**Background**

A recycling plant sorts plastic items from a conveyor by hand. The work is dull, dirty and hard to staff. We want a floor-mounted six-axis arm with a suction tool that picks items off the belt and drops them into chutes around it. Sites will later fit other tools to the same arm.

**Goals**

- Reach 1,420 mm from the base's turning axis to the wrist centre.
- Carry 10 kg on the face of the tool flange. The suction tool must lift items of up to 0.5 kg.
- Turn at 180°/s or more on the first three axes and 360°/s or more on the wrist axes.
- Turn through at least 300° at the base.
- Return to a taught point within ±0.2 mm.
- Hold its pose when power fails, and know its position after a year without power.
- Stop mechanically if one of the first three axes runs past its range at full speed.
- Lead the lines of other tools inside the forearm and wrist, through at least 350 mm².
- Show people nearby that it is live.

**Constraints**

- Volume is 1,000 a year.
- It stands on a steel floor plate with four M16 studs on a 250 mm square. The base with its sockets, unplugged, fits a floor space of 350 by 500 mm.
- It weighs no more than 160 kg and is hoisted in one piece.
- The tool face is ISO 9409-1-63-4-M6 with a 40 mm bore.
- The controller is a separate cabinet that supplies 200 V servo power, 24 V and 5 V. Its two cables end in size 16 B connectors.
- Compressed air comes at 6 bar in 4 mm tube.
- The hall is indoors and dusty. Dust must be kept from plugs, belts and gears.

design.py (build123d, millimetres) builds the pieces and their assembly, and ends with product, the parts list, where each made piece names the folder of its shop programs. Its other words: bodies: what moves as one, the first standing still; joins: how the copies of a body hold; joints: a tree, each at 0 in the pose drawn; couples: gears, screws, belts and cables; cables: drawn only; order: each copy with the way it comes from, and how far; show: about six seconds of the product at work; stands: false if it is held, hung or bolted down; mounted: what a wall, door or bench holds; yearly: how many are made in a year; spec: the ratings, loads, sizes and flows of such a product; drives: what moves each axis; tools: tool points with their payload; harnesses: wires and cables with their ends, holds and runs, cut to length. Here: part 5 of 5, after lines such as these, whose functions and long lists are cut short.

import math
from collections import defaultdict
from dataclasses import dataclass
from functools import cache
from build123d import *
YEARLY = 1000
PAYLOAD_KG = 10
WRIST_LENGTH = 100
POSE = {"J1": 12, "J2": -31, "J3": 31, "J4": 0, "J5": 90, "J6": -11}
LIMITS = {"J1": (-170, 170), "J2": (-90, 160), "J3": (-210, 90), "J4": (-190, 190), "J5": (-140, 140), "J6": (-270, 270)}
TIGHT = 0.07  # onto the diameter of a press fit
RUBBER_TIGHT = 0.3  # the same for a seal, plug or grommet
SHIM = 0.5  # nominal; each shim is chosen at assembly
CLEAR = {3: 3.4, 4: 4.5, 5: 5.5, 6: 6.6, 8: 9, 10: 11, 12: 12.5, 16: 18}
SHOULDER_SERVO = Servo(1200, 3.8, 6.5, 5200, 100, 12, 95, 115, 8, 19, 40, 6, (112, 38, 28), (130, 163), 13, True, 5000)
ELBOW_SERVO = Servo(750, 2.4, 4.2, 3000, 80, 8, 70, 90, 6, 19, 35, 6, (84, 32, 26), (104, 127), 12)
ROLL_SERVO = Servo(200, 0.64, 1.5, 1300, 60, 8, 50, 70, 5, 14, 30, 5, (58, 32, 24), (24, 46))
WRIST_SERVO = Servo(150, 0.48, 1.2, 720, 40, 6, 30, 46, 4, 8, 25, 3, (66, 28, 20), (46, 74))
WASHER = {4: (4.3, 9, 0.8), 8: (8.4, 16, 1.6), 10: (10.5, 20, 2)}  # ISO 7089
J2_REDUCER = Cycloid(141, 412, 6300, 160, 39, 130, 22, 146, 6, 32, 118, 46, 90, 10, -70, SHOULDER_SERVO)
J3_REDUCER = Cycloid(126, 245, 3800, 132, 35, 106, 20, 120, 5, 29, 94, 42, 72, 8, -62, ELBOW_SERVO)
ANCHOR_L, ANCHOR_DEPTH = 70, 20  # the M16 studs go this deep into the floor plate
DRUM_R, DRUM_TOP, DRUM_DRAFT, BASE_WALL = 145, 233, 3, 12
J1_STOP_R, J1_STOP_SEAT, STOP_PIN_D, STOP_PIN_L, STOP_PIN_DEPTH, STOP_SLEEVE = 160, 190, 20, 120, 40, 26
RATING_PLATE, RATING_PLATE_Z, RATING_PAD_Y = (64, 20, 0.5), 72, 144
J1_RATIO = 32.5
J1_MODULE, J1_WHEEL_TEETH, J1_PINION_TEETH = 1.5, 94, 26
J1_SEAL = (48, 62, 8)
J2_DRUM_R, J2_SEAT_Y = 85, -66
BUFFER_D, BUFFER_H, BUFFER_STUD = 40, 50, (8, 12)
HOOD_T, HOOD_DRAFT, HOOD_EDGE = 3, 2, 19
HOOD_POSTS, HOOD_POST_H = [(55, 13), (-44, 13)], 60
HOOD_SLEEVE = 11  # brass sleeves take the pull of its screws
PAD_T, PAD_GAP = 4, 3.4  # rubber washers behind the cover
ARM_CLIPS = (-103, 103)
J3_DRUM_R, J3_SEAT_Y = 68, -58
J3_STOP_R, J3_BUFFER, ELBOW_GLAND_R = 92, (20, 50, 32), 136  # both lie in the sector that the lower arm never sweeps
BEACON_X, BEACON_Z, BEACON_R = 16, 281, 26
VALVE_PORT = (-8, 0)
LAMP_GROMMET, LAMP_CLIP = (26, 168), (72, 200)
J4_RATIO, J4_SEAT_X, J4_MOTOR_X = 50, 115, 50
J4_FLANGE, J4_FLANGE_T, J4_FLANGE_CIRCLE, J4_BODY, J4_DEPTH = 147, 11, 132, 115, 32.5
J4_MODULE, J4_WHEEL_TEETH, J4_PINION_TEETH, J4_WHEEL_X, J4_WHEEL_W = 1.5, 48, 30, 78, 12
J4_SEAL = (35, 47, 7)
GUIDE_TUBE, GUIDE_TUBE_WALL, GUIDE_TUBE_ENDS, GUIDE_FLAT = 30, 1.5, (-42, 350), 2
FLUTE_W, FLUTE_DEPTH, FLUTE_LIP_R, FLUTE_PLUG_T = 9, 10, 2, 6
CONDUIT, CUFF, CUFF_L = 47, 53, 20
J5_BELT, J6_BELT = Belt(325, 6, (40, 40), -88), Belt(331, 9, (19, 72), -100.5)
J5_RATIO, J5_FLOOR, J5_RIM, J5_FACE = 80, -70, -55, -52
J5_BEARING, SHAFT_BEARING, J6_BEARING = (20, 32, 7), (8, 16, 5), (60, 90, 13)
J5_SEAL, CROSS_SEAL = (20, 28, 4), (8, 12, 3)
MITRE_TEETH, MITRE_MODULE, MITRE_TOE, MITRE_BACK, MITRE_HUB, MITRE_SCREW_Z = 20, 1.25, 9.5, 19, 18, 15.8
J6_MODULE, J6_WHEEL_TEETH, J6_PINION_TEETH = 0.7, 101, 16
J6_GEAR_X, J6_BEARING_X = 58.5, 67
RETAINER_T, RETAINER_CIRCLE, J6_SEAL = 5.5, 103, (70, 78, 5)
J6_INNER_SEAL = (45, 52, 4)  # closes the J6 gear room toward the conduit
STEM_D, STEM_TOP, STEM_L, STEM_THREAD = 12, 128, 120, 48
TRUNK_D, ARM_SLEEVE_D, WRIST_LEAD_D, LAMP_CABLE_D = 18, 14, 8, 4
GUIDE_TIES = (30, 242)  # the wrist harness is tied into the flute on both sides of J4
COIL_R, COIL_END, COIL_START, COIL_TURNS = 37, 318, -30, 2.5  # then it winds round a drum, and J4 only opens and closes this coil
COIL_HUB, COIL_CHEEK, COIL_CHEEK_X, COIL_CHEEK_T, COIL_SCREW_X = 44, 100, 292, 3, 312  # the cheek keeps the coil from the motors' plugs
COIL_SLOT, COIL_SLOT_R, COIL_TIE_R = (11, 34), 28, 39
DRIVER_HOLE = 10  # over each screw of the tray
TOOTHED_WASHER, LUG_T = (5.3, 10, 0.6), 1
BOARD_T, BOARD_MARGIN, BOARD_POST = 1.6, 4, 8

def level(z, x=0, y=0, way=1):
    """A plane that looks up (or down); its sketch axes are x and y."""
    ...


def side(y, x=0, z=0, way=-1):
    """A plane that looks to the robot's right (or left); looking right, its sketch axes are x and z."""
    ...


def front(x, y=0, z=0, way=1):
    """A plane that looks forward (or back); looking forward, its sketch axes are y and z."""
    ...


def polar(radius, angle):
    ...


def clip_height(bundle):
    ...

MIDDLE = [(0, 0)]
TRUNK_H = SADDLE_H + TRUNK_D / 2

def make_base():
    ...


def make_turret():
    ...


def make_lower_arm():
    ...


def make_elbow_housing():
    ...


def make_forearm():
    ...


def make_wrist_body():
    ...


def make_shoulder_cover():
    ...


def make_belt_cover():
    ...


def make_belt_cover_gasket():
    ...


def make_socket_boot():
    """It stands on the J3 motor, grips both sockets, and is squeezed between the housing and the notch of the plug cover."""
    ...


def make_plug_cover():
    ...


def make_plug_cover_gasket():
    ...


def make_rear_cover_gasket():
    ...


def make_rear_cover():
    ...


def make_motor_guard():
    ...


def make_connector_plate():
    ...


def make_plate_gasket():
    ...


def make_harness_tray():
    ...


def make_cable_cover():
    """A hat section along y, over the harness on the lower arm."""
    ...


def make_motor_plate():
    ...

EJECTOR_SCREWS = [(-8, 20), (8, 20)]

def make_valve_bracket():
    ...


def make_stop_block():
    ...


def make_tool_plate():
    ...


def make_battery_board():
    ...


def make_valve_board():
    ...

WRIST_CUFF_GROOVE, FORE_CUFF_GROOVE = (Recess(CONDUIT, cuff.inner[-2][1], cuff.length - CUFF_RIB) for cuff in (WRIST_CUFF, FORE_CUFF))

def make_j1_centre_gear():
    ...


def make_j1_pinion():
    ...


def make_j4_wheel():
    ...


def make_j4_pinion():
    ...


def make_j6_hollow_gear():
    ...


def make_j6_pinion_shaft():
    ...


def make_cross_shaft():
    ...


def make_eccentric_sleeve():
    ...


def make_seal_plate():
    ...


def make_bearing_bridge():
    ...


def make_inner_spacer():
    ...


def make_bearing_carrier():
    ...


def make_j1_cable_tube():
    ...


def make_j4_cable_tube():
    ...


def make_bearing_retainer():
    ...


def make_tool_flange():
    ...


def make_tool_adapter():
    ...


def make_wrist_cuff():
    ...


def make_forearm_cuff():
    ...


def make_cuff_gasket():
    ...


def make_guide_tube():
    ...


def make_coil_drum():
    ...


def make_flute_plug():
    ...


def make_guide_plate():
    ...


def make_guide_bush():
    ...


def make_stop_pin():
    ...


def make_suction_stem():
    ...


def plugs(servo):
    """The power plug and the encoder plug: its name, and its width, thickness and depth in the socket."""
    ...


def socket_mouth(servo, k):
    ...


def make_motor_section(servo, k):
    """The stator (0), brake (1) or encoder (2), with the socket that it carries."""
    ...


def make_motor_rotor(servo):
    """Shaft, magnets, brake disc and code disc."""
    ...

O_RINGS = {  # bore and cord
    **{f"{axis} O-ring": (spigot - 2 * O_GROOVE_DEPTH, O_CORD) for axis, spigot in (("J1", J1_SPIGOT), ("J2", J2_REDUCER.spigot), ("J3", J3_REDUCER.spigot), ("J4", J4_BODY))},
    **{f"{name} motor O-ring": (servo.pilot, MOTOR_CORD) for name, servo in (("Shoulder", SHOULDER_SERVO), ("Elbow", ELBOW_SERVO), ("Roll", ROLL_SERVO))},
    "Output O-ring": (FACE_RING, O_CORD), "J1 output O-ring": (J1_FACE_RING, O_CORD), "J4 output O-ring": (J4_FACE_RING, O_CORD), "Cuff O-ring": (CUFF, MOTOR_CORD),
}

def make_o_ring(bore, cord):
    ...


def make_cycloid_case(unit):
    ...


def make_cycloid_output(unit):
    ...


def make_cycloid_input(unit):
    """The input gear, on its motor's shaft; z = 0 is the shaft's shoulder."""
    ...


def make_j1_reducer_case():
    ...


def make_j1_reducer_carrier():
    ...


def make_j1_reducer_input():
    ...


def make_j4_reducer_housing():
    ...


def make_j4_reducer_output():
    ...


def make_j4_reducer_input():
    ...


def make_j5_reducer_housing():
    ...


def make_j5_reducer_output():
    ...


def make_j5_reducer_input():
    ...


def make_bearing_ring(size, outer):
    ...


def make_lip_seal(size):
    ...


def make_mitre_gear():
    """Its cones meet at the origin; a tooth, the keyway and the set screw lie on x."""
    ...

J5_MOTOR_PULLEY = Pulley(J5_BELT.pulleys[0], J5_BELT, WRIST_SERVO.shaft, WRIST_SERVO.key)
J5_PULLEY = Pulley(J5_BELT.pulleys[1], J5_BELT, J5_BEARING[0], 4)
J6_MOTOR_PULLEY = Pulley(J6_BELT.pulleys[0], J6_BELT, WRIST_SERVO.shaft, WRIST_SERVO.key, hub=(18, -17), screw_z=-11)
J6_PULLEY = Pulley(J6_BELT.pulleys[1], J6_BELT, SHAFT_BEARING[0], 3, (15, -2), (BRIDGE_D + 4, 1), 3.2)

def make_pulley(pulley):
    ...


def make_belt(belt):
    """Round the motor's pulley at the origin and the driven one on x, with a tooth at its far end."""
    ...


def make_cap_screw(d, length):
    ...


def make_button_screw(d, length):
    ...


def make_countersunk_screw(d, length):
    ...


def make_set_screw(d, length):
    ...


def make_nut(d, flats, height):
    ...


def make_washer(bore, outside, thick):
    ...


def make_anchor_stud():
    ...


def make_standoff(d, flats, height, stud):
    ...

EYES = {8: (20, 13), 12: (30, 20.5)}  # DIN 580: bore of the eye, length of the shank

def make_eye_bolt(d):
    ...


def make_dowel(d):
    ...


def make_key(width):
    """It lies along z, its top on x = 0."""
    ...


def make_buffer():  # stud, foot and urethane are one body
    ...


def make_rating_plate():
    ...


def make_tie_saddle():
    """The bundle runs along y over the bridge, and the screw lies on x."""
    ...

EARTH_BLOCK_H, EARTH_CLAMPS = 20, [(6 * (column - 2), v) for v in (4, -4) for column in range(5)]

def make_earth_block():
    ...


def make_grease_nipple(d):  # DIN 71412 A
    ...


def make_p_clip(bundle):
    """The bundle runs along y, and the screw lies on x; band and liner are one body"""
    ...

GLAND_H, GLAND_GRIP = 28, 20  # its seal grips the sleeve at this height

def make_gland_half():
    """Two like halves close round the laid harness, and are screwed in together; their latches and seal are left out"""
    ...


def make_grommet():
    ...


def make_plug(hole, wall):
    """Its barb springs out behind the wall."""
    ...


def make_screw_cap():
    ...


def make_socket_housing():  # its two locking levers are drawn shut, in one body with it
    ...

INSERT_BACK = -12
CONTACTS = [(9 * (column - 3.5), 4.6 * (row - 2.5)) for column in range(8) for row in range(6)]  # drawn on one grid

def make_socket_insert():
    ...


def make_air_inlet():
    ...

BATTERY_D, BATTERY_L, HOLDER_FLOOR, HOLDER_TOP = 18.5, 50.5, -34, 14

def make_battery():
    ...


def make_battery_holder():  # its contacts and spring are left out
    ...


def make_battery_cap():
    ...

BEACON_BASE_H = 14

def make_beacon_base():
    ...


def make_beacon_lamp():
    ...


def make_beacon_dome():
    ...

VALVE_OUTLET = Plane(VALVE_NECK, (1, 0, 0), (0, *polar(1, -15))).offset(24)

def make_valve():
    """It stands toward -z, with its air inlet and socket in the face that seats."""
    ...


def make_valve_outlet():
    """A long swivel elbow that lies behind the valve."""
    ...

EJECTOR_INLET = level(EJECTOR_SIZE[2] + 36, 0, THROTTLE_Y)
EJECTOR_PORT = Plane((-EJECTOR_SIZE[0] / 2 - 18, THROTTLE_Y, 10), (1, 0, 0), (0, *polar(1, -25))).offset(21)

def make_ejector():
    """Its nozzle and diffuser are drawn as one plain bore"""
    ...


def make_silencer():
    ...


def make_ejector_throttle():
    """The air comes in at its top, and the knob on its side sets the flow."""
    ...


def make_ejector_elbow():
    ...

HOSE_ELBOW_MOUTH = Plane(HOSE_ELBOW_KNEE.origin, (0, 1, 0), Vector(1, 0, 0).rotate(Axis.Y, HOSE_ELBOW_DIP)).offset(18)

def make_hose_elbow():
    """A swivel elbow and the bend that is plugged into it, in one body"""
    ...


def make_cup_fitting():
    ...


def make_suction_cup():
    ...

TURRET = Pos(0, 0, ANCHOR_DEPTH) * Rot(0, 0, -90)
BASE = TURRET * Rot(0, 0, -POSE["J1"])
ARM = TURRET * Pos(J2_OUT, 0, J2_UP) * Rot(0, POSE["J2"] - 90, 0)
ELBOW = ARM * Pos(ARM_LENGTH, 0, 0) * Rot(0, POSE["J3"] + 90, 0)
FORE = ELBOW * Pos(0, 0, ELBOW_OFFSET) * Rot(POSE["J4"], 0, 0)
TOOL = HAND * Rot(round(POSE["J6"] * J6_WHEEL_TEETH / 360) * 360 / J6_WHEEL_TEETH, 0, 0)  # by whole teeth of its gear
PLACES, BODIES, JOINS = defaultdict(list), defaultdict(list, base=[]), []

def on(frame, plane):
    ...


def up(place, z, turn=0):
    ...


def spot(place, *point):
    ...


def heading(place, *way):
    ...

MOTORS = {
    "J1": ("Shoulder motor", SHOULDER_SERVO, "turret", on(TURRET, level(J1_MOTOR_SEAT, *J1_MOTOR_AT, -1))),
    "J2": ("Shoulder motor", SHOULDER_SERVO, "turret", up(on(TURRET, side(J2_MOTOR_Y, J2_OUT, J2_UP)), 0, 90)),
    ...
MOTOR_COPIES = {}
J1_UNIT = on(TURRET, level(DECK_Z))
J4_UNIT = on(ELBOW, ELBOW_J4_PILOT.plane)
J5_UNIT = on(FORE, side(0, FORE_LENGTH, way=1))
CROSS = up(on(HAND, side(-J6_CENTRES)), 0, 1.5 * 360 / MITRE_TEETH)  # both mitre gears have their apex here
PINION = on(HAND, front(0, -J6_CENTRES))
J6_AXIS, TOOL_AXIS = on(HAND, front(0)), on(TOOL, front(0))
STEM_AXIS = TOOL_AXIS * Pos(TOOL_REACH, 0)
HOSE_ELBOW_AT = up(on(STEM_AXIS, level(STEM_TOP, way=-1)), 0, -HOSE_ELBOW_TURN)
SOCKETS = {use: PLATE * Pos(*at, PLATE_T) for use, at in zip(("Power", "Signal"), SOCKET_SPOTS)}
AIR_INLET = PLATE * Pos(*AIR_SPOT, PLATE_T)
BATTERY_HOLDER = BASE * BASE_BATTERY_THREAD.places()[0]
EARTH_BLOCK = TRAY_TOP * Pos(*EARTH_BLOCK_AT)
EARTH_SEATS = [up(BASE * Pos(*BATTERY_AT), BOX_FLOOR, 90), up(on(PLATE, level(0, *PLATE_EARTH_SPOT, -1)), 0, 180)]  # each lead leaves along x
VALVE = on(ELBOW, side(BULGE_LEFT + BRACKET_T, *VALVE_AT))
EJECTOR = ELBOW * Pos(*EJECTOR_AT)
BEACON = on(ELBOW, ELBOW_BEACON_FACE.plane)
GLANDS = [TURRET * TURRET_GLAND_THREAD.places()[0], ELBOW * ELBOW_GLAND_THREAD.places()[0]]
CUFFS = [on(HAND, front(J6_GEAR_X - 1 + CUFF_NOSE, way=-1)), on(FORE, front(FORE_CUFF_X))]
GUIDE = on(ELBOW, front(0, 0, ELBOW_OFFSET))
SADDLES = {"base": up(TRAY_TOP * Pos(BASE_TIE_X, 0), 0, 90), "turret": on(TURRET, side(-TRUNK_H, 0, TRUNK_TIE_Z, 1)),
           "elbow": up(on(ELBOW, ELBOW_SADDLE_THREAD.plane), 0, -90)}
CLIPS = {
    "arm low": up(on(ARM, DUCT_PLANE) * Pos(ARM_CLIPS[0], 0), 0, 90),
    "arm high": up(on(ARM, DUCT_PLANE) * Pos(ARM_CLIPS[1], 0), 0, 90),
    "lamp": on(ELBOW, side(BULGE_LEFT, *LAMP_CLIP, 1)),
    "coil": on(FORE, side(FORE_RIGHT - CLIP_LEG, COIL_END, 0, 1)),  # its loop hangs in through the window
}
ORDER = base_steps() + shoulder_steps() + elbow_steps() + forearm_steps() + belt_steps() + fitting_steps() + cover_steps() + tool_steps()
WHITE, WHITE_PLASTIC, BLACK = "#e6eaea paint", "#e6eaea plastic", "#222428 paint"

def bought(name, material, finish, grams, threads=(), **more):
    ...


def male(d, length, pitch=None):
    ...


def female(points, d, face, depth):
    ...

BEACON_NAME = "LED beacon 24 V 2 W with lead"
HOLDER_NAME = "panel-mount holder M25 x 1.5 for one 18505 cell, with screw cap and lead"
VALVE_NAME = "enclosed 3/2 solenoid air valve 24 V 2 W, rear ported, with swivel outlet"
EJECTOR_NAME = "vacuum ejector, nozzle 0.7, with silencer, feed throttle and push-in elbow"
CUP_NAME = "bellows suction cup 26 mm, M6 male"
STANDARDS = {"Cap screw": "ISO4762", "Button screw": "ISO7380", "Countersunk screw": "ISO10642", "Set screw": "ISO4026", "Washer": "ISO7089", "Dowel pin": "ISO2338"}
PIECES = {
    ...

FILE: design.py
    "Encoder battery": bought("lithium primary cell ER18505 3.6 V 4 Ah, with fuse", "steel", "purple plastic", 30),
    "Battery holder": bought(HOLDER_NAME, "PBT", "black plastic", 12, male(25, 8) + male(25, -HOLDER_TOP)),
    "Battery cap": bought(HOLDER_NAME, "PBT", "black plastic", 6, female(MIDDLE, 25, HOLDER_TOP, HOLDER_TOP - 5)),
    "Beacon base": bought(BEACON_NAME, "ABS", "black plastic", 35, male(8, 10)),
    "Beacon lamp": bought(BEACON_NAME, "PC", "#e2431a plastic", 15),
    "Beacon dome": bought(BEACON_NAME, "PC", "clear", 20),
    "Solenoid valve": bought(VALVE_NAME, "PBT", WHITE_PLASTIC, 160),
    "Valve outlet": bought(VALVE_NAME, "PBT", "black plastic", 8),
    "Ejector": bought(EJECTOR_NAME, "PBT", "#565e72 plastic", 48, female(EJECTOR_SCREWS, 4, 0, -8)),
    "Ejector throttle": bought(EJECTOR_NAME, "PBT", "black plastic", 16),
    "Ejector elbow": bought(EJECTOR_NAME, "PBT", "black plastic", 6),
    "Ejector silencer": bought(EJECTOR_NAME, "aluminium", "aluminium", 5),
    "Hose elbow": bought("push-in swivel elbow M6 with 45 degree plug-in bend, 6 mm tube", "PBT", "black plastic", 10, male(6, 5)),
    "Cup fitting": bought(CUP_NAME, "brass", "nickel", 8, male(6, 6)),
    "Suction cup": bought(CUP_NAME, "silicone rubber", "#1f63e0 rubber", 3),
    "J1 buffer": bought("urethane sleeve 20 x 26 x 80, 90 Shore A", "urethane rubber", "black rubber", 21),
    "J2 buffer": bought("urethane stop buffer 40 x 50, 90 Shore A, with M8 stud", "urethane rubber", "black rubber", 95, male(*BUFFER_STUD)),
    "J3 buffer": bought("urethane buffer ring 20 x 50 x 32, 90 Shore A", "urethane rubber", "black rubber", 62),
    "Screw cap": bought("flush press-in cap for an 8 mm counterbore", "HDPE", WHITE_PLASTIC, 0.1),
    "Rating plate": bought("blank self-adhesive rating plate {} x {} x {}".format(*RATING_PLATE), "aluminium", "aluminium", 2),
    **{f"Eye bolt M{d}": bought(f"lifting eye bolt DIN 580 M{d}", "steel", "zinc steel", grams, male(d, EYES[d][1])) for d, grams in ((8, 50), (12, 180))},
    **{f"Eye shim {d}": bought(f"shim ring {d} x {d + 6} x {SHIM}, DIN 988", "steel", "bright steel", 0.5) for d in EYES},
    "Grease nipple": bought("grease nipple DIN 71412 A M6", "steel", "zinc steel", 3, male(6, 5.5)),
    "J1 grease nipple": bought("grease nipple DIN 71412 A M10x1", "steel", "zinc steel", 7, male(10, 5.5, 1)),
    "Cover standoff": bought("hexagon standoff M6 x 60, male and female", "steel", "zinc steel", 40, male(6, 10) + female(MIDDLE, 6, HOOD_POST_H, 12)),
    "Board standoff": bought("hexagon standoff M3 x 8, male and female", "brass", "nickel", 2, male(3, 5) + female(MIDDLE, 3, BOARD_POST, 6)),
    "Cover sleeve": bought("knurled press-in compression limiter for M6, 11 x 3", "brass", "nickel", 1),
    "Rubber washer": bought("self-adhesive rubber washer 6.5 x 16 x 4", "rubber", "black rubber", 1),
    "Anchor stud": {"bought": f"ROD M16x{ANCHOR_L}"}, "Anchor washer": {"bought": "ISO7089 M16"}, "Anchor nut": {"bought": "ISO4032 M16"},
    "Stem nut": {"bought": "ISO4035 M12"}, "Earth screw": {"bought": "ISO4762 M5x8"},
    **{name: {"bought": name.replace(kind, standard)} for name in PLACES for kind, standard in STANDARDS.items() if name.startswith(kind)},
}

# ---------------------------------------------------------------- joints and drives


def hinge(name, carrier, moves, place):
    limits = {"range": [limit - POSE[name] for limit in LIMITS[name]]} if name in LIMITS else {}
    return {"name": name, "type": "hinge", "on": carrier, "moves": moves, "at": spot(place), "axis": heading(place), **limits}


JOINTS = [
    hinge("J1", "base", "turret", J1_UNIT),
    hinge("J2", "turret", "lower arm", on(ARM, side(J2_SEAT_Y, way=1))),
    hinge("J3", "lower arm", "elbow", on(ELBOW, side(J3_SEAT_Y, way=1))),
    hinge("J4", "elbow", "forearm", up(J4_UNIT, J4_FLANGE_T)),
    hinge("J5", "forearm", "wrist", up(J5_UNIT, J5_RIM)),
    hinge("J6", "wrist", "flange", up(J6_AXIS, J6_BEARING_X)),
    hinge("J1 input", "turret", "J1 input", J1_UNIT),
    hinge("J4 input", "elbow", "J4 input", J4_UNIT),
    hinge("J5 input", "forearm", "J5 input", up(J5_UNIT, J5_FLOOR)),
    hinge("cross shaft", "wrist", "cross shaft", up(CROSS, MITRE_BACK)),
    hinge("J6 pinion", "wrist", "J6 pinion", up(PINION, MITRE_BACK)),
    *[hinge(f"{axis} rotor", body, f"{axis} rotor", place) for axis, (name, servo, body, place) in MOTORS.items()],
]

J1_SPUR, J4_SPUR, J6_SPUR = J1_WHEEL_TEETH / J1_PINION_TEETH, J4_WHEEL_TEETH / J4_PINION_TEETH, J6_WHEEL_TEETH / J6_PINION_TEETH
COUPLES = [
    {"follows": "J1 input", "drive": "J1", "ratio": J1_RATIO, "between": ["J1 reducer input-1", "J1 reducer carrier-1"], "unit": True},
    {"follows": "J1 rotor", "drive": "J1 input", "ratio": J1_SPUR, "between": ["J1 pinion-1", "J1 centre gear-1"]},
    {"follows": "J2 rotor", "drive": "J2", "ratio": -J2_REDUCER.ratio, "between": ["J2 reducer input gear-1", "J2 reducer output-1"], "unit": True},
    {"follows": "J3 rotor", "drive": "J3", "ratio": J3_REDUCER.ratio, "between": ["J3 reducer input gear-1", "J3 reducer output-1"], "unit": True},
    {"follows": "J4 input", "drive": "J4", "ratio": -J4_RATIO, "between": ["J4 reducer input-1", "J4 reducer output-1"], "unit": True},
    {"follows": "J4 rotor", "drive": "J4 input", "ratio": -J4_SPUR, "between": ["J4 pinion-1", "J4 wheel-1"]},
    {"follows": "J5 input", "drive": "J5", "ratio": -J5_RATIO, "between": ["J5 reducer input-1", "J5 reducer output-1"], "unit": True},
    {"follows": "J5 rotor", "drive": "J5 input", "between": ["J5 motor pulley-1", "J5 pulley-1"], "belt": "J5 belt-1"},
    {"follows": "J6 pinion", "drive": "J6", "ratio": -J6_SPUR, "between": ["J6 pinion shaft-1", "J6 hollow gear-1"]},
    # The cross shaft passes through J5, so J5 turns the J6 motor too and the controller allows for it
    {"follows": "cross shaft", "drive": "J6 pinion", "ratio": -1, "between": ["Mitre gear-1", "Mitre gear-2"]},
    {"follows": "J6 rotor", "drive": "cross shaft", "between": ["J6 motor pulley-1", "J6 pulley-1"], "belt": "J6 belt-1"},
]


def drive(axis, ratio, efficiency, rated, peak, speed, **more):
    """What the motor gives after the gearing, held to the rated and peak torque that the gearing bears."""
    torque = MOTORS[axis][1].torque * ratio * efficiency
    stator, brake, encoder, rotor = MOTOR_COPIES[axis]
    return {"joint": axis, "by": [stator, rotor], "rated": int(min(torque, rated)), "peak": int(min(3 * torque, peak)), "speed": speed, "brake": True, **more}


DRIVES = [
    drive("J1", J1_RATIO * J1_SPUR, 0.8, 490, 1225, 210),
    drive("J2", J2_REDUCER.ratio, 0.8, J2_REDUCER.torque, 1029, 210),
    drive("J3", J3_REDUCER.ratio, 0.8, J3_REDUCER.torque, 612, 210),
    drive("J4", J4_RATIO * J4_SPUR, 0.68, 76, 216, 420),
    drive("J5", J5_RATIO, 0.68, 24, 51, 420),
    drive("J6", J6_SPUR * J6_BELT.pulleys[1] / J6_BELT.pulleys[0], 0.88, 10, 18, 600, **{"with": "J5"}),
]


def move(seconds, j1, j2, j3, j4=0, j6=0, tilt=0):
    """To these axis angles, with the cup pointing down but for tilt."""
    angles = {"J1": j1, "J2": j2, "J3": j3, "J4": j4, "J5": 90 - j2 - j3 - tilt, "J6": j6}
    return {"move": {axis: angle - POSE[axis] for axis, angle in angles.items()}, "seconds": seconds}


SHOW = [
    move(1.0, -15, 15, -5, j6=-60),  # over the belt
    move(0.5, -15, 22, 8, j6=-60),  # pick
    move(0.6, -15, 5, -10, j6=-60),  # lift
    move(1.8, 160, 30, -15, 45, 150, 35),  # swing to the far chute, and tip the item into it
    move(0.6, 150, 38, -5, 20, 215, 20),
    move(1.8, POSE["J1"], POSE["J2"], POSE["J3"], j6=POSE["J6"]),
]

# ---------------------------------------------------------------- wiring
# The controller stands in its own cabinet, and its cables end at the base's two sockets. Its stop button drops the contactor
# ahead of the servo amplifiers and the brake supply, so that all six spring brakes close. It fuses each rail.
#   200 V three-phase, one amplifier an axis: J1 and J2 6.5 A and J3 4.2 A (AWG16, 40 A contacts), J4 1.5 A, J5 and J6 1.2 A (AWG24),
#     three times as much for seconds; power socket to each motor's power plug.
#   Earth: from the leading contact of the power socket's frame to the earth block, and from there to base, connector plate and each motor.
#   24 V brake outputs, 0.8 A for J1 and J2, 0.4 A for J3, else 0.3 A: power socket to the same plugs.
#   5 V, 0.1 A an axis, and a serial data pair: signal socket to each encoder by a cable whose screen has a contact at both ends.
#   3.6 V, 30 uA an axis: the cell in the base, through the battery board, to twin crimps in the signal socket, and on within that screen.
#   24 V, 0.2 A, and two commands: signal socket to the valve board, which switches the air valve and the beacon.
#   Air at 6 bar: inlet in the base, valve, ejector; its vacuum goes to the cup through the blue hose.
# Outside the castings all of it runs in a sealed sleeve. Where J1 twists it, the wires lie loose and greased.
# The robot harness ends in the elbow, where two plug pairs join the wrist harness. Both are finished and tested on the bench.

MOTOR_WIRE = {SHOULDER_SERVO: "AWG16", ELBOW_SERVO: "AWG16", ROLL_SERVO: "AWG24", WRIST_SERVO: "AWG24"}
BRAKE_AMPS = {SHOULDER_SERVO: 0.8, ELBOW_SERVO: 0.4, ROLL_SERVO: 0.3, WRIST_SERVO: 0.3}
BACKUP_CORES = [("VBAT", "orange", 0.001), ("BAT0", "brown", 0.001)]
ENCODER_CORES = [("{}_5V", "red", 0.1), ("{}_0V", "black", 0.1), ("{}_SD+", "blue", 0.02), ("{}_SD-", "white", 0.02), *BACKUP_CORES, ("{}_FG", "screen", 0)]
BOARD_FEED = [("+24V", "red", 0.2), ("0V", "blue", 0.2), ("VALVE_ON", "white", 0.01), ("LAMP_ON", "grey", 0.01)]
HOSE_L, HOSE_LOOP = 1160, [(-40, 170, 120), (-80, 260, -20), (-40, 360, -60), (80, 300, -40), (250, 170, -20), (460, 50, 10)]


def end(name, by, place, **more):
    return {"on": name, "by": by, "at": spot(place), "out": heading(place), "row": heading(place, 1, 0, 0), **more}


def socket_end(use, count, **more):
    pins = {str(n + 1): spot(SOCKETS[use], *CONTACTS[n], INSERT_BACK) for n in range(count)}
    return end(f"{use} socket insert-1", "ferrule", on(SOCKETS[use], level(INSERT_BACK, way=-1)), pins=pins | more)


def earth_end(k):
    return end(f"Earth screw-{k + 1}", "ring M5", on(EARTH_SEATS[k], front(0, 0, TOOTHED_WASHER[2])), row=heading(EARTH_SEATS[k]))


def clip_hold(where, bundle):
    place, piece = CLIPS[where], f"P-clip {bundle}"
    name = f"{piece}-{PLACES[piece].index(place) + 1}"
    return {"by": name, "at": spot(place, 0, 0, clip_height(bundle)), "along": heading(place, 0, 1, 0)}


def via(frame, *points):
    return [spot(frame, *point) for point in points]


def sleeved(*stops):
    return {"via": list(stops), "cover": "braid"}


def sheathed(*stops):
    """In oil-tight polyurethane sleeving, on which the glands seal."""
    return {"via": list(stops), "cover": "grey sleeve"}


def jacketed(*stops):
    """In shrink tube, on which the plug's gland seals."""
    return {"via": list(stops), "cover": "shrink"}


WRIST_AXES = ("J5", "J6")
MOTOR_PINS = 6
ENCODER_CABLE = {"kind": "6x0.08 screened twisted-pair robot cable", "d": 3.8}
WRIST_PLUGS = {"wrist power": ("Micro-Fit 2x6", (5, -13, 128)), "wrist signal": ("Micro-Fit 2x7", (5, 12, 128))}  # behind the rear cover


def motor_ends(axis):
    name, servo, body, place = MOTORS[axis]
    sections = [sum(behind > sum(servo.lengths[:n]) for n in (1, 2)) for behind in servo.sockets]
    return {f"{axis} {use}": end(MOTOR_COPIES[axis][sections[i]], plugs(servo)[i][0], on(place, socket_mouth(servo, i)), keyed=f"marker sleeve {axis}")
            for i, use in enumerate(("motor", "encoder"))}


def motor_leads(axis):
    """Net, wire and amps of the three phases, the two brake wires and earth."""
    servo = MOTORS[axis][1]
    size = f"{MOTOR_WIRE[servo]} PTFE 600 V"
    brake_size = "AWG26 PTFE 600 V" if servo.amps < 3 else size
    return [*[(f"{axis}_{phase}", f"{size} {colour}", servo.amps) for phase, colour in zip("UVW", ("red", "white", "black"))],
            *[(f"{axis}_BRAKE{pole}", f"{brake_size} {colour}", BRAKE_AMPS[servo]) for pole, colour in (("+", "yellow"), ("-", "violet"))],
            ("PE", f"{size} green-yellow")]


def encoder_cable(axis, source, first, target, start=0):
    cores = [[net.format(axis), str(first + n + 1), str(start + n + 1), colour, amps] for n, (net, colour, amps) in enumerate(ENCODER_CORES)]
    return ENCODER_CABLE | {"from": source, "to": target, "cores": cores}


def wrist_plug_ends(other, way):
    return {name: {"by": plug, "at": spot(ELBOW, *at), "out": heading(ELBOW, 0, 0, way), "row": heading(ELBOW, 0, 1, 0), "body": "elbow", "mates": f"{other}.{name}"}
            for name, (plug, at) in WRIST_PLUGS.items()}

def robot_harness():
    signals = len(ENCODER_CORES) * len(MOTORS)
    clamps = {str(n + 1): spot(EARTH_BLOCK, *at, EARTH_BLOCK_H) for n, at in enumerate(EARTH_CLAMPS[:3 + len(MOTORS)])}
    ends = {"power": socket_end("Power", 5 * len(MOTORS), PE=spot(SOCKETS["Power"], 36, 0, INSERT_BACK)), "signal": socket_end("Signal", signals + len(BOARD_FEED)),
            "earth": end("Earth block-1", "ferrule", up(EARTH_BLOCK, EARTH_BLOCK_H), pins=clamps), "base earth": earth_end(0), "plate earth": earth_end(1),
            "air in": end("Air inlet-1", "fitting", on(AIR_INLET, level(-16, way=-1))),
            "air out": end("Solenoid valve-1", "fitting", VALVE * Pos(VALVE_PORT[0] + 6, VALVE_PORT[1])),
            "backup": {"board": "Battery board-1", "ref": "J2"}, "io": {"board": "Valve board-1", "ref": "J1"}, **wrist_plug_ends("Wrist", -1)}
    wires = [["PE", f"earth.{n + 1}", to, "AWG14 green-yellow"] for n, to in enumerate(("power.PE", "base earth.1", "plate earth.1"))]
    wires += [[net, f"signal.{signals + n + 1}", f"io.{n + 1}", f"AWG26 PTFE {colour}", amps] for n, (net, colour, amps) in enumerate(BOARD_FEED)]
    cables = [{"kind": "PU hose 4x2.5", "d": 4, "from": "air in", "to": "air out"}]
    for k, axis in enumerate(MOTORS):
        first = len(ENCODER_CORES) * k
        if axis in WRIST_AXES:
            power, signal, share = *WRIST_PLUGS, WRIST_AXES.index(axis)
        else:
            power, signal, share = f"{axis} motor", f"{axis} encoder", 0
            ends |= motor_ends(axis)
        sources = [*(f"power.{5 * k + n + 1}" for n in range(5)), f"earth.{k + 4}"]
        wires += [[net, sources[n], f"{power}.{MOTOR_PINS * share + n + 1}", *wire] for n, (net, *wire) in enumerate(motor_leads(axis))]
        wires += [[net, f"backup.{2 * k + n + 1}", f"signal.{first + n + 5}", f"AWG26 PTFE {colour}", amps] for n, (net, colour, amps) in enumerate(BACKUP_CORES)]
        cables.append(encoder_cable(axis, "signal", first, signal, len(ENCODER_CORES) * share))
    holds = {**{body: {"tie": f"Tie saddle-{k + 1}", "at": spot(place, 0, 0, TRUNK_H), "along": heading(place, 0, 1, 0)} for k, (body, place) in enumerate(SADDLES.items())},
             **{where: clip_hold(where, ARM_SLEEVE_D) | {"after": f"P-clip {ARM_SLEEVE_D}-{k + 1}"} for k, where in enumerate(("arm low", "arm high"))},
             **{f"gland {k + 1}": {"by": f"Harness gland-{2 * k + 1}", "at": spot(place, 0, 0, GLAND_GRIP), "along": heading(place), "after": f"@{body} gland"}
                for k, (body, place) in enumerate(zip(("turret", "elbow"), GLANDS))}}
    runs = [
        ["power", 162, "base"], ["signal", 180, "base"], ["air in", 180, "base"], ["backup", 132, *via(BASE, (-165, 25, 80)), "signal"],
        ["earth", 130, *via(BASE, (-135, -35, 72), (-140, -8, 45)), "base"],
        ["earth", 148, *via(BASE, (-150, -30, 75), (-180, -12, 30)), "base earth"], ["earth", 157, *via(BASE, (-160, -30, 80)), "plate earth"],
        ["base", 470, *via(BASE, (-35, 0, 50), (0, 0, 110), (0, 0, 280)), "turret"],
        jacketed("turret", 140, *via(TURRET, (8, -14, 456), (36, -30, 450), (51, -8, 431)), "J1 motor"),
        ["turret", 110, *via(TURRET, (14, -6, 456), (44, 10, 462)), "J1 encoder"],
        jacketed("turret", 240, *via(TURRET, (2, 24, 460), (4, 40, 498), (10, 90, 514), (45, 132, 517)), "J2 motor"),
        ["turret", 300, *via(TURRET, (-6, 24, 460), (-8, 42, 500), (0, 110, 514), (55, 163, 517)), "J2 encoder"],
        sleeved("turret", 220, *via(TURRET, (-30, 0, 458), (-58, 0, 420), (-56, -10, 375)), "gland 1"),
        sheathed("gland 1", 565, *via(TURRET, (-35, -160, 368), (50, -215, 410)), *via(ARM, (110, -215, 5)), "arm low"),
        sheathed("arm low", ARM_CLIPS[1] - ARM_CLIPS[0] + 1, "arm high") | {"in": "Cable cover-1"},
        sheathed("arm high", 600, *via(ARM, (570, -195, 40)), *via(ELBOW, (-20, -240, 95), (85, -205, 115)), "gland 2"),
        sleeved("gland 2", 100, *via(ELBOW, (95, -20, 78)), "elbow"),
        sleeved("elbow", 200, *via(ELBOW, (20, 0, 88), (35, 88, 98)), "J3 motor"),
        ["elbow", 230, *via(ELBOW, (18, 0, 92), (38, 92, 106)), "J3 encoder"],
        sleeved("elbow", 140, *via(ELBOW, (22, 15, 100)), "J4 motor"),
        ["elbow", 157, *via(ELBOW, (14, 5, 92), (6, 45, 110)), "J4 encoder"],
        sleeved("elbow", 170, *via(ELBOW, (18, -32, 115), (12, -35, 150)), "io"),
        ["elbow", 240, *via(ELBOW, (24, 0, 100), (38, 40, 125), (38, 80, 160), (32, 100, 182)), "air out"],
        sleeved("elbow", 70, "wrist power"),
        ["elbow", 90, "wrist signal"],
    ]
    return {"name": "Robot", "after": "J6 belt-1", "ends": ends, "holds": holds, "runs": runs, "wires": wires, "cables": cables}


def wrist_harness():
    ends, wires, cables = wrist_plug_ends("Robot", 1), [], []
    for k, axis in enumerate(WRIST_AXES):
        ends |= motor_ends(axis)
        wires += [[net, f"wrist power.{MOTOR_PINS * k + n + 1}", f"{axis} motor.{n + 1}", *wire] for n, (net, *wire) in enumerate(motor_leads(axis))]
        cables.append(encoder_cable(axis, "wrist signal", len(ENCODER_CORES) * k, f"{axis} encoder"))
    in_flute = FLUTE_DEPTH - (GUIDE_TUBE + FLUTE_W) / 2
    holds = {name: {"tie": "Guide tube-1", "at": spot(GUIDE, 0, in_flute, x), "along": heading(GUIDE), "after": "@guide tube"} for name, x in zip(("rear tie", "front tie"), GUIDE_TIES)}
    holds["clip"] = clip_hold("coil", WRIST_LEAD_D) | {"after": f"P-clip {WRIST_LEAD_D}-1"}
    count, slot_x = round(12 * COIL_TURNS), COIL_CHEEK_X + COIL_CHEEK_T / 2
    coil = [(*polar(min(COIL_SLOT_R + 1.5 * k, COIL_R), COIL_START + 30 * k), slot_x + 10 + (COIL_END - slot_x - 8) * k / count) for k in range(2, count - 1)]
    holds["coil tie"] = {"tie": "Coil drum-1", "at": spot(GUIDE, *polar(COIL_SLOT_R, COIL_START), slot_x), "along": heading(GUIDE, *polar(0.87, COIL_START + 90), 0.5),
                         "after": "Set screw M4x8-1"}
    # Each motor's two leads share a braid until they are past the drum's cheek, so that the short power lead holds the encoder's off it.
    holds["J5 fork"] = {"at": spot(FORE, 271, -53, 20), "along": heading(FORE, 0.2, 0.7, 0.7)}
    holds["J6 fork"] = {"at": spot(FORE, 281, -50, -42), "along": heading(FORE, -0.2, 1, 0)}
    runs = [sleeved("wrist power", 75, "rear tie"), ["wrist signal", 73, "rear tie"],
            sleeved("rear tie", GUIDE_TIES[1] - GUIDE_TIES[0], "front tie") | {"in": "Guide tube-1"},
            sleeved("front tie", 67, *via(GUIDE, (1, -17, 266), (10, -23, 283)), "coil tie"),
            sleeved("coil tie", 660, *via(GUIDE, *coil), *via(FORE, (COIL_END, -30, 41), (COIL_END, -60, 30)), "clip"),
            sleeved("clip", 126, *via(FORE, (312, -73, -24), (295, -72, -32), (278, -70, -24), (272, -64, 0)), "J5 fork"),
            ["J5 fork", 40, "J5 motor"], ["J5 fork", 71, *via(FORE, (275, -24, 36)), "J5 encoder"],
            sleeved("clip", 76, *via(FORE, (312, -72, -28), (295, -66, -40)), "J6 fork"),
            ["J6 fork", 38, "J6 motor"], ["J6 fork", 66, *via(FORE, (276, -22, -39)), "J6 encoder"]]
    return {"name": "Wrist", "after": "@J6 drive", "ends": ends, "holds": holds, "runs": runs, "wires": wires, "cables": cables}


def pair(nets, first, second, amps):
    return [[net, f"{first}.{n + 1}", f"{second}.{n + 1}", f"AWG24 {colour}", amps] for n, (net, colour) in enumerate(zip(nets, ("red", "black")))]


HARNESSES = [
    robot_harness(),
    wrist_harness(),
    {"name": "Battery lead", "after": "Battery holder-1",
     "ends": {"cell": end("Battery holder-1", "lead", on(BATTERY_HOLDER, level(HOLDER_FLOOR - 3, way=-1))), "board": {"board": "Battery board-1", "ref": "J1"}},
     "runs": [["cell", 130, *via(BASE, (-188, -35, 82), (-190, 15, 72)), "board"]], "wires": pair(("CELL", "BAT0"), "cell", "board", 0.001)},
    {"name": "Valve lead", "after": "@ejector",
     "ends": {"board": {"board": "Valve board-1", "ref": "J2"}, "valve": end("Solenoid valve-1", "JST XH 2", up(VALVE * Pos(VALVE_PORT[0] - 6, VALVE_PORT[1]), 0, 90))},
     "runs": [["board", 265, *via(ELBOW, (12, -30, 232), (14, 30, 240), (14, 88, 236), (16, 101, 220)), "valve"]], "wires": pair(("FUSED", "VALVE"), "board", "valve", 0.09)},
    {"name": "Beacon lead", "after": "Beacon base-1",
     "ends": {"lamp": end("Beacon base-1", "lead", on(BEACON, side(BEACON_R, 0, BEACON_BASE_H / 2, 1))), "board": {"board": "Valve board-1", "ref": "J3", "fitted_in_place": True}},
     "holds": {"clip": clip_hold("lamp", LAMP_CABLE_D)},
     "runs": [["lamp", 176, *via(ELBOW, (35, 80, 280), (66, 122, 250)), "clip", 330,
               *via(ELBOW, (66, 136, 160), (42, 146, 152), (LAMP_GROMMET[0], 126, LAMP_GROMMET[1]), (LAMP_GROMMET[0], 108, LAMP_GROMMET[1]), (30, 60, 160), (14, -10, 170), (6, -40, 200)), "board"]],
     "cables": [{"kind": "2x0.2 cable", "d": LAMP_CABLE_D, "from": "lamp", "to": "board", "cores": [["FUSED", "1", "1", "brown", 0.09], ["LAMP", "2", "2", "blue", 0.09]]}]},
    {"name": "Ejector feed",
     "ends": {"valve": end("Valve outlet-1", "fitting", on(VALVE, VALVE_OUTLET)), "ejector": end("Ejector throttle-1", "fitting", on(EJECTOR, EJECTOR_INLET))},
     "runs": [["valve", 200, *via(ELBOW, (-3, 203, 315), (5, 165, 364)), "ejector"]], "cables": [{"kind": "grey PU hose 4x2.5", "d": 4, "from": "valve", "to": "ejector"}]},
    {"name": "Vacuum hose",
     "ends": {"ejector": end("Ejector elbow-1", "fitting", on(EJECTOR, EJECTOR_PORT)), "stem": end("Hose elbow-1", "fitting", on(HOSE_ELBOW_AT, HOSE_ELBOW_MOUTH))},
     "runs": [["ejector", HOSE_L, *via(ELBOW, *HOSE_LOOP), "stem"]],
     "cables": [{"kind": "blue PU hose 6x4", "d": 6, "from": "ejector", "to": "stem"}]},
]

# The corrugated conduit goes on from the guide tube to the hollow flange, snapped into a cuff at each end; it is drawn as a smooth cord
GUIDE_CONDUIT = {"d": CONDUIT, "finish": "black rubber",
                 "through": [["forearm", spot(CUFFS[1], 0, 0, FORE_CUFF_GROOVE.low), heading(CUFFS[1])], ["forearm", spot(FORE, 425, 0, 20), heading(FORE, 1, 0, 0.4)],
                             ["wrist", spot(CUFFS[0], 0, 0, WRIST_CUFF_GROOVE.low), heading(CUFFS[0], 0, 0, -1)]]}


def copies(piece, shape):
    return [place * shape for place in PLACES[piece]]


if __name__ == "__main__":
    assembly = Compound(children=[
        *copies("Base", make_base()),  # Base
        *copies("Turret", make_turret()),  # Turret
        *copies("Lower arm", make_lower_arm()),  # Lower arm
        *copies("Elbow housing", make_elbow_housing()),  # Elbow housing
        *copies("Forearm", make_forearm()),  # Forearm
        *copies("Wrist body", make_wrist_body()),  # Wrist body
        *copies("Shoulder cover", make_shoulder_cover()),  # Shoulder cover
        *copies("Belt cover", make_belt_cover()),  # Belt cover
        *copies("Motor guard", make_motor_guard()),  # Motor guard
        *copies("Plug cover", make_plug_cover()),  # Plug cover
        *copies("Rear cover", make_rear_cover()),  # Rear cover
        *copies("Connector plate", make_connector_plate()),  # Connector plate
        *copies("Valve bracket", make_valve_bracket()),  # Valve bracket
        *copies("Cable cover", make_cable_cover()),  # Cable cover
        *copies("Motor plate", make_motor_plate()),  # Motor plate
        *copies("Plate gasket", make_plate_gasket()),  # Plate gasket
        *copies("J1 centre gear", make_j1_centre_gear()),  # J1 centre gear
        *copies("J1 pinion", make_j1_pinion()),  # J1 pinion
        *copies("J4 wheel", make_j4_wheel()),  # J4 wheel
        *copies("J4 pinion", make_j4_pinion()),  # J4 pinion
        *copies("J6 hollow gear", make_j6_hollow_gear()),  # J6 hollow gear
        *copies("J6 pinion shaft", make_j6_pinion_shaft()),  # J6 pinion shaft
        *copies("Cross shaft", make_cross_shaft()),  # Cross shaft
        *copies("Eccentric sleeve", make_eccentric_sleeve()),  # Eccentric sleeve
        *copies("Seal plate", make_seal_plate()),  # Seal plate
        *copies("Bearing bridge", make_bearing_bridge()),  # Bearing bridge
        *copies("Inner spacer", make_inner_spacer()),  # Inner spacer
        *copies("Bearing carrier", make_bearing_carrier()),  # Bearing carrier
        *copies("J1 cable tube", make_j1_cable_tube()),  # J1 cable tube
        *copies("J4 cable tube", make_j4_cable_tube()),  # J4 cable tube
        *copies("Tool flange", make_tool_flange()),  # Tool flange
        *copies("Bearing retainer", make_bearing_retainer()),  # Bearing retainer
        *copies("Wrist cuff", make_wrist_cuff()),  # Wrist cuff
        *copies("Forearm cuff", make_forearm_cuff()),  # Forearm cuff
        *copies("Guide tube", make_guide_tube()),  # Guide tube
        *copies("Guide bush", make_guide_bush()),  # Guide bush
        *copies("Guide plate", make_guide_plate()),  # Guide plate
        *copies("Coil drum", make_coil_drum()),  # Coil drum
        *copies("Flute plug", make_flute_plug()),  # Flute plug
        *copies("Cuff gasket", make_cuff_gasket()),  # Cuff gasket
        *copies("Belt cover gasket", make_belt_cover_gasket()),  # Belt cover gasket
        *copies("Plug cover gasket", make_plug_cover_gasket()),  # Plug cover gasket
        *copies("Rear cover gasket", make_rear_cover_gasket()),  # Rear cover gasket
        *copies("Socket boot", make_socket_boot()),  # Socket boot
        *copies("Tool adapter", make_tool_adapter()),  # Tool adapter
        *copies("Stop pin", make_stop_pin()),  # Stop pin
        *copies("Stop block", make_stop_block()),  # Stop block
        *copies("Harness tray", make_harness_tray()),  # Harness tray
        *copies("Tool plate", make_tool_plate()),  # Tool plate
        *copies("Suction stem", make_suction_stem()),  # Suction stem
        *copies("Battery board", make_battery_board()),  # Battery board
        *copies("Valve board", make_valve_board()),  # Valve board
        *copies("Shoulder motor stator", make_motor_section(SHOULDER_SERVO, 0)),  # Shoulder motor stator
        *copies("Shoulder motor brake", make_motor_section(SHOULDER_SERVO, 1)),  # Shoulder motor brake
        *copies("Shoulder motor encoder", make_motor_section(SHOULDER_SERVO, 2)),  # Shoulder motor encoder
        *copies("Shoulder motor rotor", make_motor_rotor(SHOULDER_SERVO)),  # Shoulder motor rotor
        *copies("Elbow motor stator", make_motor_section(ELBOW_SERVO, 0)),  # Elbow motor stator
        *copies("Elbow motor brake", make_motor_section(ELBOW_SERVO, 1)),  # Elbow motor brake
        *copies("Elbow motor encoder", make_motor_section(ELBOW_SERVO, 2)),  # Elbow motor encoder
        *copies("Elbow motor rotor", make_motor_rotor(ELBOW_SERVO)),  # Elbow motor rotor
        *copies("Roll motor stator", make_motor_section(ROLL_SERVO, 0)),  # Roll motor stator
        *copies("Roll motor brake", make_motor_section(ROLL_SERVO, 1)),  # Roll motor brake
        *copies("Roll motor encoder", make_motor_section(ROLL_SERVO, 2)),  # Roll motor encoder
        *copies("Roll motor rotor", make_motor_rotor(ROLL_SERVO)),  # Roll motor rotor
        *copies("Wrist motor stator", make_motor_section(WRIST_SERVO, 0)),  # Wrist motor stator
        *copies("Wrist motor brake", make_motor_section(WRIST_SERVO, 1)),  # Wrist motor brake
        *copies("Wrist motor encoder", make_motor_section(WRIST_SERVO, 2)),  # Wrist motor encoder
        *copies("Wrist motor rotor", make_motor_rotor(WRIST_SERVO)),  # Wrist motor rotor
        *copies("J1 reducer case", make_j1_reducer_case()),  # J1 reducer case
        *copies("J1 reducer carrier", make_j1_reducer_carrier()),  # J1 reducer carrier
        *copies("J1 reducer input", make_j1_reducer_input()),  # J1 reducer input
        *copies("J2 reducer case", make_cycloid_case(J2_REDUCER)),  # J2 reducer case
        *copies("J2 reducer output", make_cycloid_output(J2_REDUCER)),  # J2 reducer output
        *copies("J2 reducer input gear", make_cycloid_input(J2_REDUCER)),  # J2 reducer input gear
        *copies("J3 reducer case", make_cycloid_case(J3_REDUCER)),  # J3 reducer case
        *copies("J3 reducer output", make_cycloid_output(J3_REDUCER)),  # J3 reducer output
        *copies("J3 reducer input gear", make_cycloid_input(J3_REDUCER)),  # J3 reducer input gear
        *copies("J4 reducer housing", make_j4_reducer_housing()),  # J4 reducer housing
        *copies("J4 reducer output", make_j4_reducer_output()),  # J4 reducer output
        *copies("J4 reducer input", make_j4_reducer_input()),  # J4 reducer input
        *copies("J5 reducer housing", make_j5_reducer_housing()),  # J5 reducer housing
        *copies("J5 reducer output", make_j5_reducer_output()),  # J5 reducer output
        *copies("J5 reducer input", make_j5_reducer_input()),  # J5 reducer input
        *copies("J6 bearing outer ring", make_bearing_ring(J6_BEARING, outer=True)),  # J6 bearing outer ring
        *copies("J6 bearing inner ring", make_bearing_ring(J6_BEARING, outer=False)),  # J6 bearing inner ring
        *copies("Bearing 688 outer ring", make_bearing_ring(SHAFT_BEARING, outer=True)),  # Bearing 688 outer ring
        *copies("Bearing 688 inner ring", make_bearing_ring(SHAFT_BEARING, outer=False)),  # Bearing 688 inner ring
        *copies("Bearing 6804 outer ring", make_bearing_ring(J5_BEARING, outer=True)),  # Bearing 6804 outer ring
        *copies("Bearing 6804 inner ring", make_bearing_ring(J5_BEARING, outer=False)),  # Bearing 6804 inner ring
        *copies("J1 O-ring", make_o_ring(*O_RINGS["J1 O-ring"])),  # J1 O-ring
        *copies("J2 O-ring", make_o_ring(*O_RINGS["J2 O-ring"])),  # J2 O-ring
        *copies("J3 O-ring", make_o_ring(*O_RINGS["J3 O-ring"])),  # J3 O-ring
        *copies("J4 O-ring", make_o_ring(*O_RINGS["J4 O-ring"])),  # J4 O-ring
        *copies("Shoulder motor O-ring", make_o_ring(*O_RINGS["Shoulder motor O-ring"])),  # Shoulder motor O-ring
        *copies("Elbow motor O-ring", make_o_ring(*O_RINGS["Elbow motor O-ring"])),  # Elbow motor O-ring
        *copies("Roll motor O-ring", make_o_ring(*O_RINGS["Roll motor O-ring"])),  # Roll motor O-ring
        *copies("Output O-ring", make_o_ring(*O_RINGS["Output O-ring"])),  # Output O-ring
        *copies("J1 output O-ring", make_o_ring(*O_RINGS["J1 output O-ring"])),  # J1 output O-ring
        *copies("J4 output O-ring", make_o_ring(*O_RINGS["J4 output O-ring"])),  # J4 output O-ring
        *copies("Cuff O-ring", make_o_ring(*O_RINGS["Cuff O-ring"])),  # Cuff O-ring
        *copies("J1 lip seal", make_lip_seal(J1_SEAL)),  # J1 lip seal
        *copies("J4 lip seal", make_lip_seal(J4_SEAL)),  # J4 lip seal
        *copies("J5 lip seal", make_lip_seal(J5_SEAL)),  # J5 lip seal
        *copies("J6 lip seal", make_lip_seal(J6_SEAL)),  # J6 lip seal
        *copies("J6 inner seal", make_lip_seal(J6_INNER_SEAL)),  # J6 inner seal
        *copies("Cross shaft seal", make_lip_seal(CROSS_SEAL)),  # Cross shaft seal
        *copies("Mitre gear", make_mitre_gear()),  # Mitre gear
        *copies("J5 motor pulley", make_pulley(J5_MOTOR_PULLEY)),  # J5 motor pulley
        *copies("J5 pulley", make_pulley(J5_PULLEY)),  # J5 pulley
        *copies("J6 motor pulley", make_pulley(J6_MOTOR_PULLEY)),  # J6 motor pulley
        *copies("J6 pulley", make_pulley(J6_PULLEY)),  # J6 pulley
        *copies("J5 belt", make_belt(J5_BELT)),  # J5 belt
        *copies("J6 belt", make_belt(J6_BELT)),  # J6 belt
        *copies("Parallel key 3", make_key(3)),  # Parallel key 3
        *copies("Parallel key 4", make_key(4)),  # Parallel key 4
        *copies("Shaft shim", make_washer(8, 10, SHIM)),  # Shaft shim
        *copies("Tie saddle", make_tie_saddle()),  # Tie saddle
        *copies("P-clip 14", make_p_clip(ARM_SLEEVE_D)),  # P-clip 14
        *copies("P-clip 8", make_p_clip(WRIST_LEAD_D)),  # P-clip 8
        *copies("P-clip 4", make_p_clip(LAMP_CABLE_D)),  # P-clip 4
        *copies("Harness gland", make_gland_half()),  # Harness gland
        *copies("Grommet", make_grommet()),  # Grommet
        *copies("Blanking plug", make_plug(DRIVER_HOLE, BASE_WALL)),  # Blanking plug
        *copies("Power socket housing", make_socket_housing()),  # Power socket housing
        *copies("Power socket insert", make_socket_insert()),  # Power socket insert
        *copies("Signal socket housing", make_socket_housing()),  # Signal socket housing
        *copies("Signal socket insert", make_socket_insert()),  # Signal socket insert
        *copies("Earth block", make_earth_block()),  # Earth block
        *copies("Toothed washer", make_washer(*TOOTHED_WASHER)),  # Toothed washer
        *copies("Air inlet", make_air_inlet()),  # Air inlet
        *copies("Encoder battery", make_battery()),  # Encoder battery
        *copies("Battery holder", make_battery_holder()),  # Battery holder
        *copies("Battery cap", make_battery_cap()),  # Battery cap
        *copies("Beacon base", make_beacon_base()),  # Beacon base
        *copies("Beacon lamp", make_beacon_lamp()),  # Beacon lamp
        *copies("Beacon dome", make_beacon_dome()),  # Beacon dome
        *copies("Solenoid valve", make_valve()),  # Solenoid valve
        *copies("Valve outlet", make_valve_outlet()),  # Valve outlet
        *copies("Ejector", make_ejector()),  # Ejector
        *copies("Ejector throttle", make_ejector_throttle()),  # Ejector throttle
        *copies("Ejector elbow", make_ejector_elbow()),  # Ejector elbow
        *copies("Ejector silencer", make_silencer()),  # Ejector silencer
        *copies("Hose elbow", make_hose_elbow()),  # Hose elbow
        *copies("Cup fitting", make_cup_fitting()),  # Cup fitting
        *copies("Suction cup", make_suction_cup()),  # Suction cup
        *copies("J1 buffer", make_washer(STOP_PIN_D - RUBBER_TIGHT, STOP_SLEEVE, STOP_PIN_L - STOP_PIN_DEPTH)),  # J1 buffer
        *copies("J2 buffer", make_buffer()),  # J2 buffer
        *copies("J3 buffer", make_washer(J3_BUFFER[0] - RUBBER_TIGHT, *J3_BUFFER[1:])),  # J3 buffer
        *copies("Screw cap", make_screw_cap()),  # Screw cap
        *copies("Rating plate", make_rating_plate()),  # Rating plate
        *copies("Eye bolt M8", make_eye_bolt(8)),  # Eye bolt M8
        *copies("Eye shim 8", make_washer(8, 14, SHIM)),  # Eye shim 8
        *copies("Eye bolt M12", make_eye_bolt(12)),  # Eye bolt M12
        *copies("Eye shim 12", make_washer(12, 18, SHIM)),  # Eye shim 12
        *copies("Dowel pin 4x10", make_dowel(4)),  # Dowel pin 4x10
        *copies("Dowel pin 6x12", make_dowel(6)),  # Dowel pin 6x12
        *copies("Dowel pin 8x20", make_dowel(8)),  # Dowel pin 8x20
        *copies("Dowel pin 10x24", make_dowel(10)),  # Dowel pin 10x24
        *copies("Dowel pin 20x70", make_dowel(20)),  # Dowel pin 20x70
        *copies("Washer M4", make_washer(*WASHER[4])),  # Washer M4
        *copies("Washer M8", make_washer(*WASHER[8])),  # Washer M8
        *copies("Washer M10", make_washer(*WASHER[10])),  # Washer M10
        *copies("Grease nipple", make_grease_nipple(6)),  # Grease nipple
        *copies("J1 grease nipple", make_grease_nipple(10)),  # J1 grease nipple
        *copies("Cover standoff", make_standoff(6, 10, HOOD_POST_H, 10)),  # Cover standoff
        *copies("Board standoff", make_standoff(3, 5.5, BOARD_POST, 5)),  # Board standoff
        *copies("Cover sleeve", make_washer(CLEAR[6], HOOD_SLEEVE + TIGHT, HOOD_T)),  # Cover sleeve
        *copies("Rubber washer", make_washer(6.5, 16, PAD_T)),  # Rubber washer
        *copies("Anchor stud", make_anchor_stud()),  # Anchor stud
        *copies("Anchor washer", make_washer(17, 30, 3)),  # Anchor washer
        *copies("Anchor nut", make_nut(16, 24, 14.8)),  # Anchor nut
        *copies("Stem nut", make_nut(STEM_D, 18, 6)),  # Stem nut
        *copies("Earth screw", make_cap_screw(5, 8)),  # Earth screw
        *copies("Cap screw M5x8", make_cap_screw(5, 8)),  # Cap screw M5x8
        *copies("Cap screw M3x6", make_cap_screw(3, 6)),  # Cap screw M3x6
        *copies("Cap screw M3x8", make_cap_screw(3, 8)),  # Cap screw M3x8
        *copies("Cap screw M5x16", make_cap_screw(5, 16)),  # Cap screw M5x16
        *copies("Cap screw M8x35", make_cap_screw(8, 35)),  # Cap screw M8x35
        *copies("Cap screw M10x40", make_cap_screw(10, 40)),  # Cap screw M10x40
        *copies("Cap screw M12x30", make_cap_screw(12, 30)),  # Cap screw M12x30
        *copies("Cap screw M6x12", make_cap_screw(6, 12)),  # Cap screw M6x12
        *copies("Set screw M5x5", make_set_screw(5, 5)),  # Set screw M5x5
        *copies("Cap screw M8x25", make_cap_screw(8, 25)),  # Cap screw M8x25
        *copies("Cap screw M6x45", make_cap_screw(6, 45)),  # Cap screw M6x45
        *copies("Set screw M6x6", make_set_screw(6, 6)),  # Set screw M6x6
        *copies("Cap screw M5x40", make_cap_screw(5, 40)),  # Cap screw M5x40
        *copies("Cap screw M4x10", make_cap_screw(4, 10)),  # Cap screw M4x10
        *copies("Cap screw M6x20", make_cap_screw(6, 20)),  # Cap screw M6x20
        *copies("Cap screw M5x20", make_cap_screw(5, 20)),  # Cap screw M5x20
        *copies("Set screw M3x4", make_set_screw(3, 4)),  # Set screw M3x4
        *copies("Set screw M6x40", make_set_screw(6, 40)),  # Set screw M6x40
        *copies("Set screw M8x16", make_set_screw(8, 16)),  # Set screw M8x16
        *copies("Cap screw M3x16", make_cap_screw(3, 16)),  # Cap screw M3x16
        *copies("Set screw M4x4", make_set_screw(4, 4)),  # Set screw M4x4
        *copies("Set screw M4x8", make_set_screw(4, 8)),  # Set screw M4x8
        *copies("Cap screw M3x12", make_cap_screw(3, 12)),  # Cap screw M3x12
        *copies("Cap screw M4x25", make_cap_screw(4, 25)),  # Cap screw M4x25
        *copies("Cap screw M4x16", make_cap_screw(4, 16)),  # Cap screw M4x16
        *copies("Cap screw M4x8", make_cap_screw(4, 8)),  # Cap screw M4x8
        *copies("Cap screw M4x40", make_cap_screw(4, 40)),  # Cap screw M4x40
        *copies("Cap screw M5x12", make_cap_screw(5, 12)),  # Cap screw M5x12
        *copies("Button screw M4x8", make_button_screw(4, 8)),  # Button screw M4x8
        *copies("Button screw M5x10", make_button_screw(5, 10)),  # Button screw M5x10
        *copies("Countersunk screw M3x8", make_countersunk_screw(3, 8)),  # Countersunk screw M3x8
        *copies("Cap screw M4x12", make_cap_screw(4, 12)),  # Cap screw M4x12
        *copies("Button screw M6x12", make_button_screw(6, 12)),  # Button screw M6x12
        *copies("Button screw M6x16", make_button_screw(6, 16)),  # Button screw M6x16
    ])

product = {
    "name": "Six-axis through-arm sorting robot",
    "yearly": YEARLY,
    "pieces": PIECES,
    "bodies": BODIES,
    "joins": JOINS,
    "joints": JOINTS,
    "couples": COUPLES,
    "drives": DRIVES,
    "tools": [{"on": "Tool flange-1", "at": spot(TOOL, WRIST_LENGTH, 0, 0), "payload_kg": PAYLOAD_KG}],
    "harnesses": HARNESSES,
    "cables": [GUIDE_CONDUIT],
    "order": ORDER,
    "show": SHOW,
    "stands": False,
    "mounted": ["Base-1"] + [name for name in BODIES["base"] if name.startswith("Anchor stud")],
    "spec": {
        "grams": 131000,
        "volts": 200,  # from the controller's amplifiers; brakes and valve board get 24 V from it, and the encoders 5 V
        "watts": sum(servo.watts for name, servo, body, place in MOTORS.values()),
        # The tool's passage, from the cup to the hose; its pressure lies below the atmosphere's
        "flows": [{"of": "air", "bar": 0.9, "in": spot(STEM_AXIS, 0, 0, STEM_TOP + STEM_L + 8), "out": spot(on(HOSE_ELBOW_AT, HOSE_ELBOW_MOUTH), 0, 0, -6), "bore": 2}],
    },
}
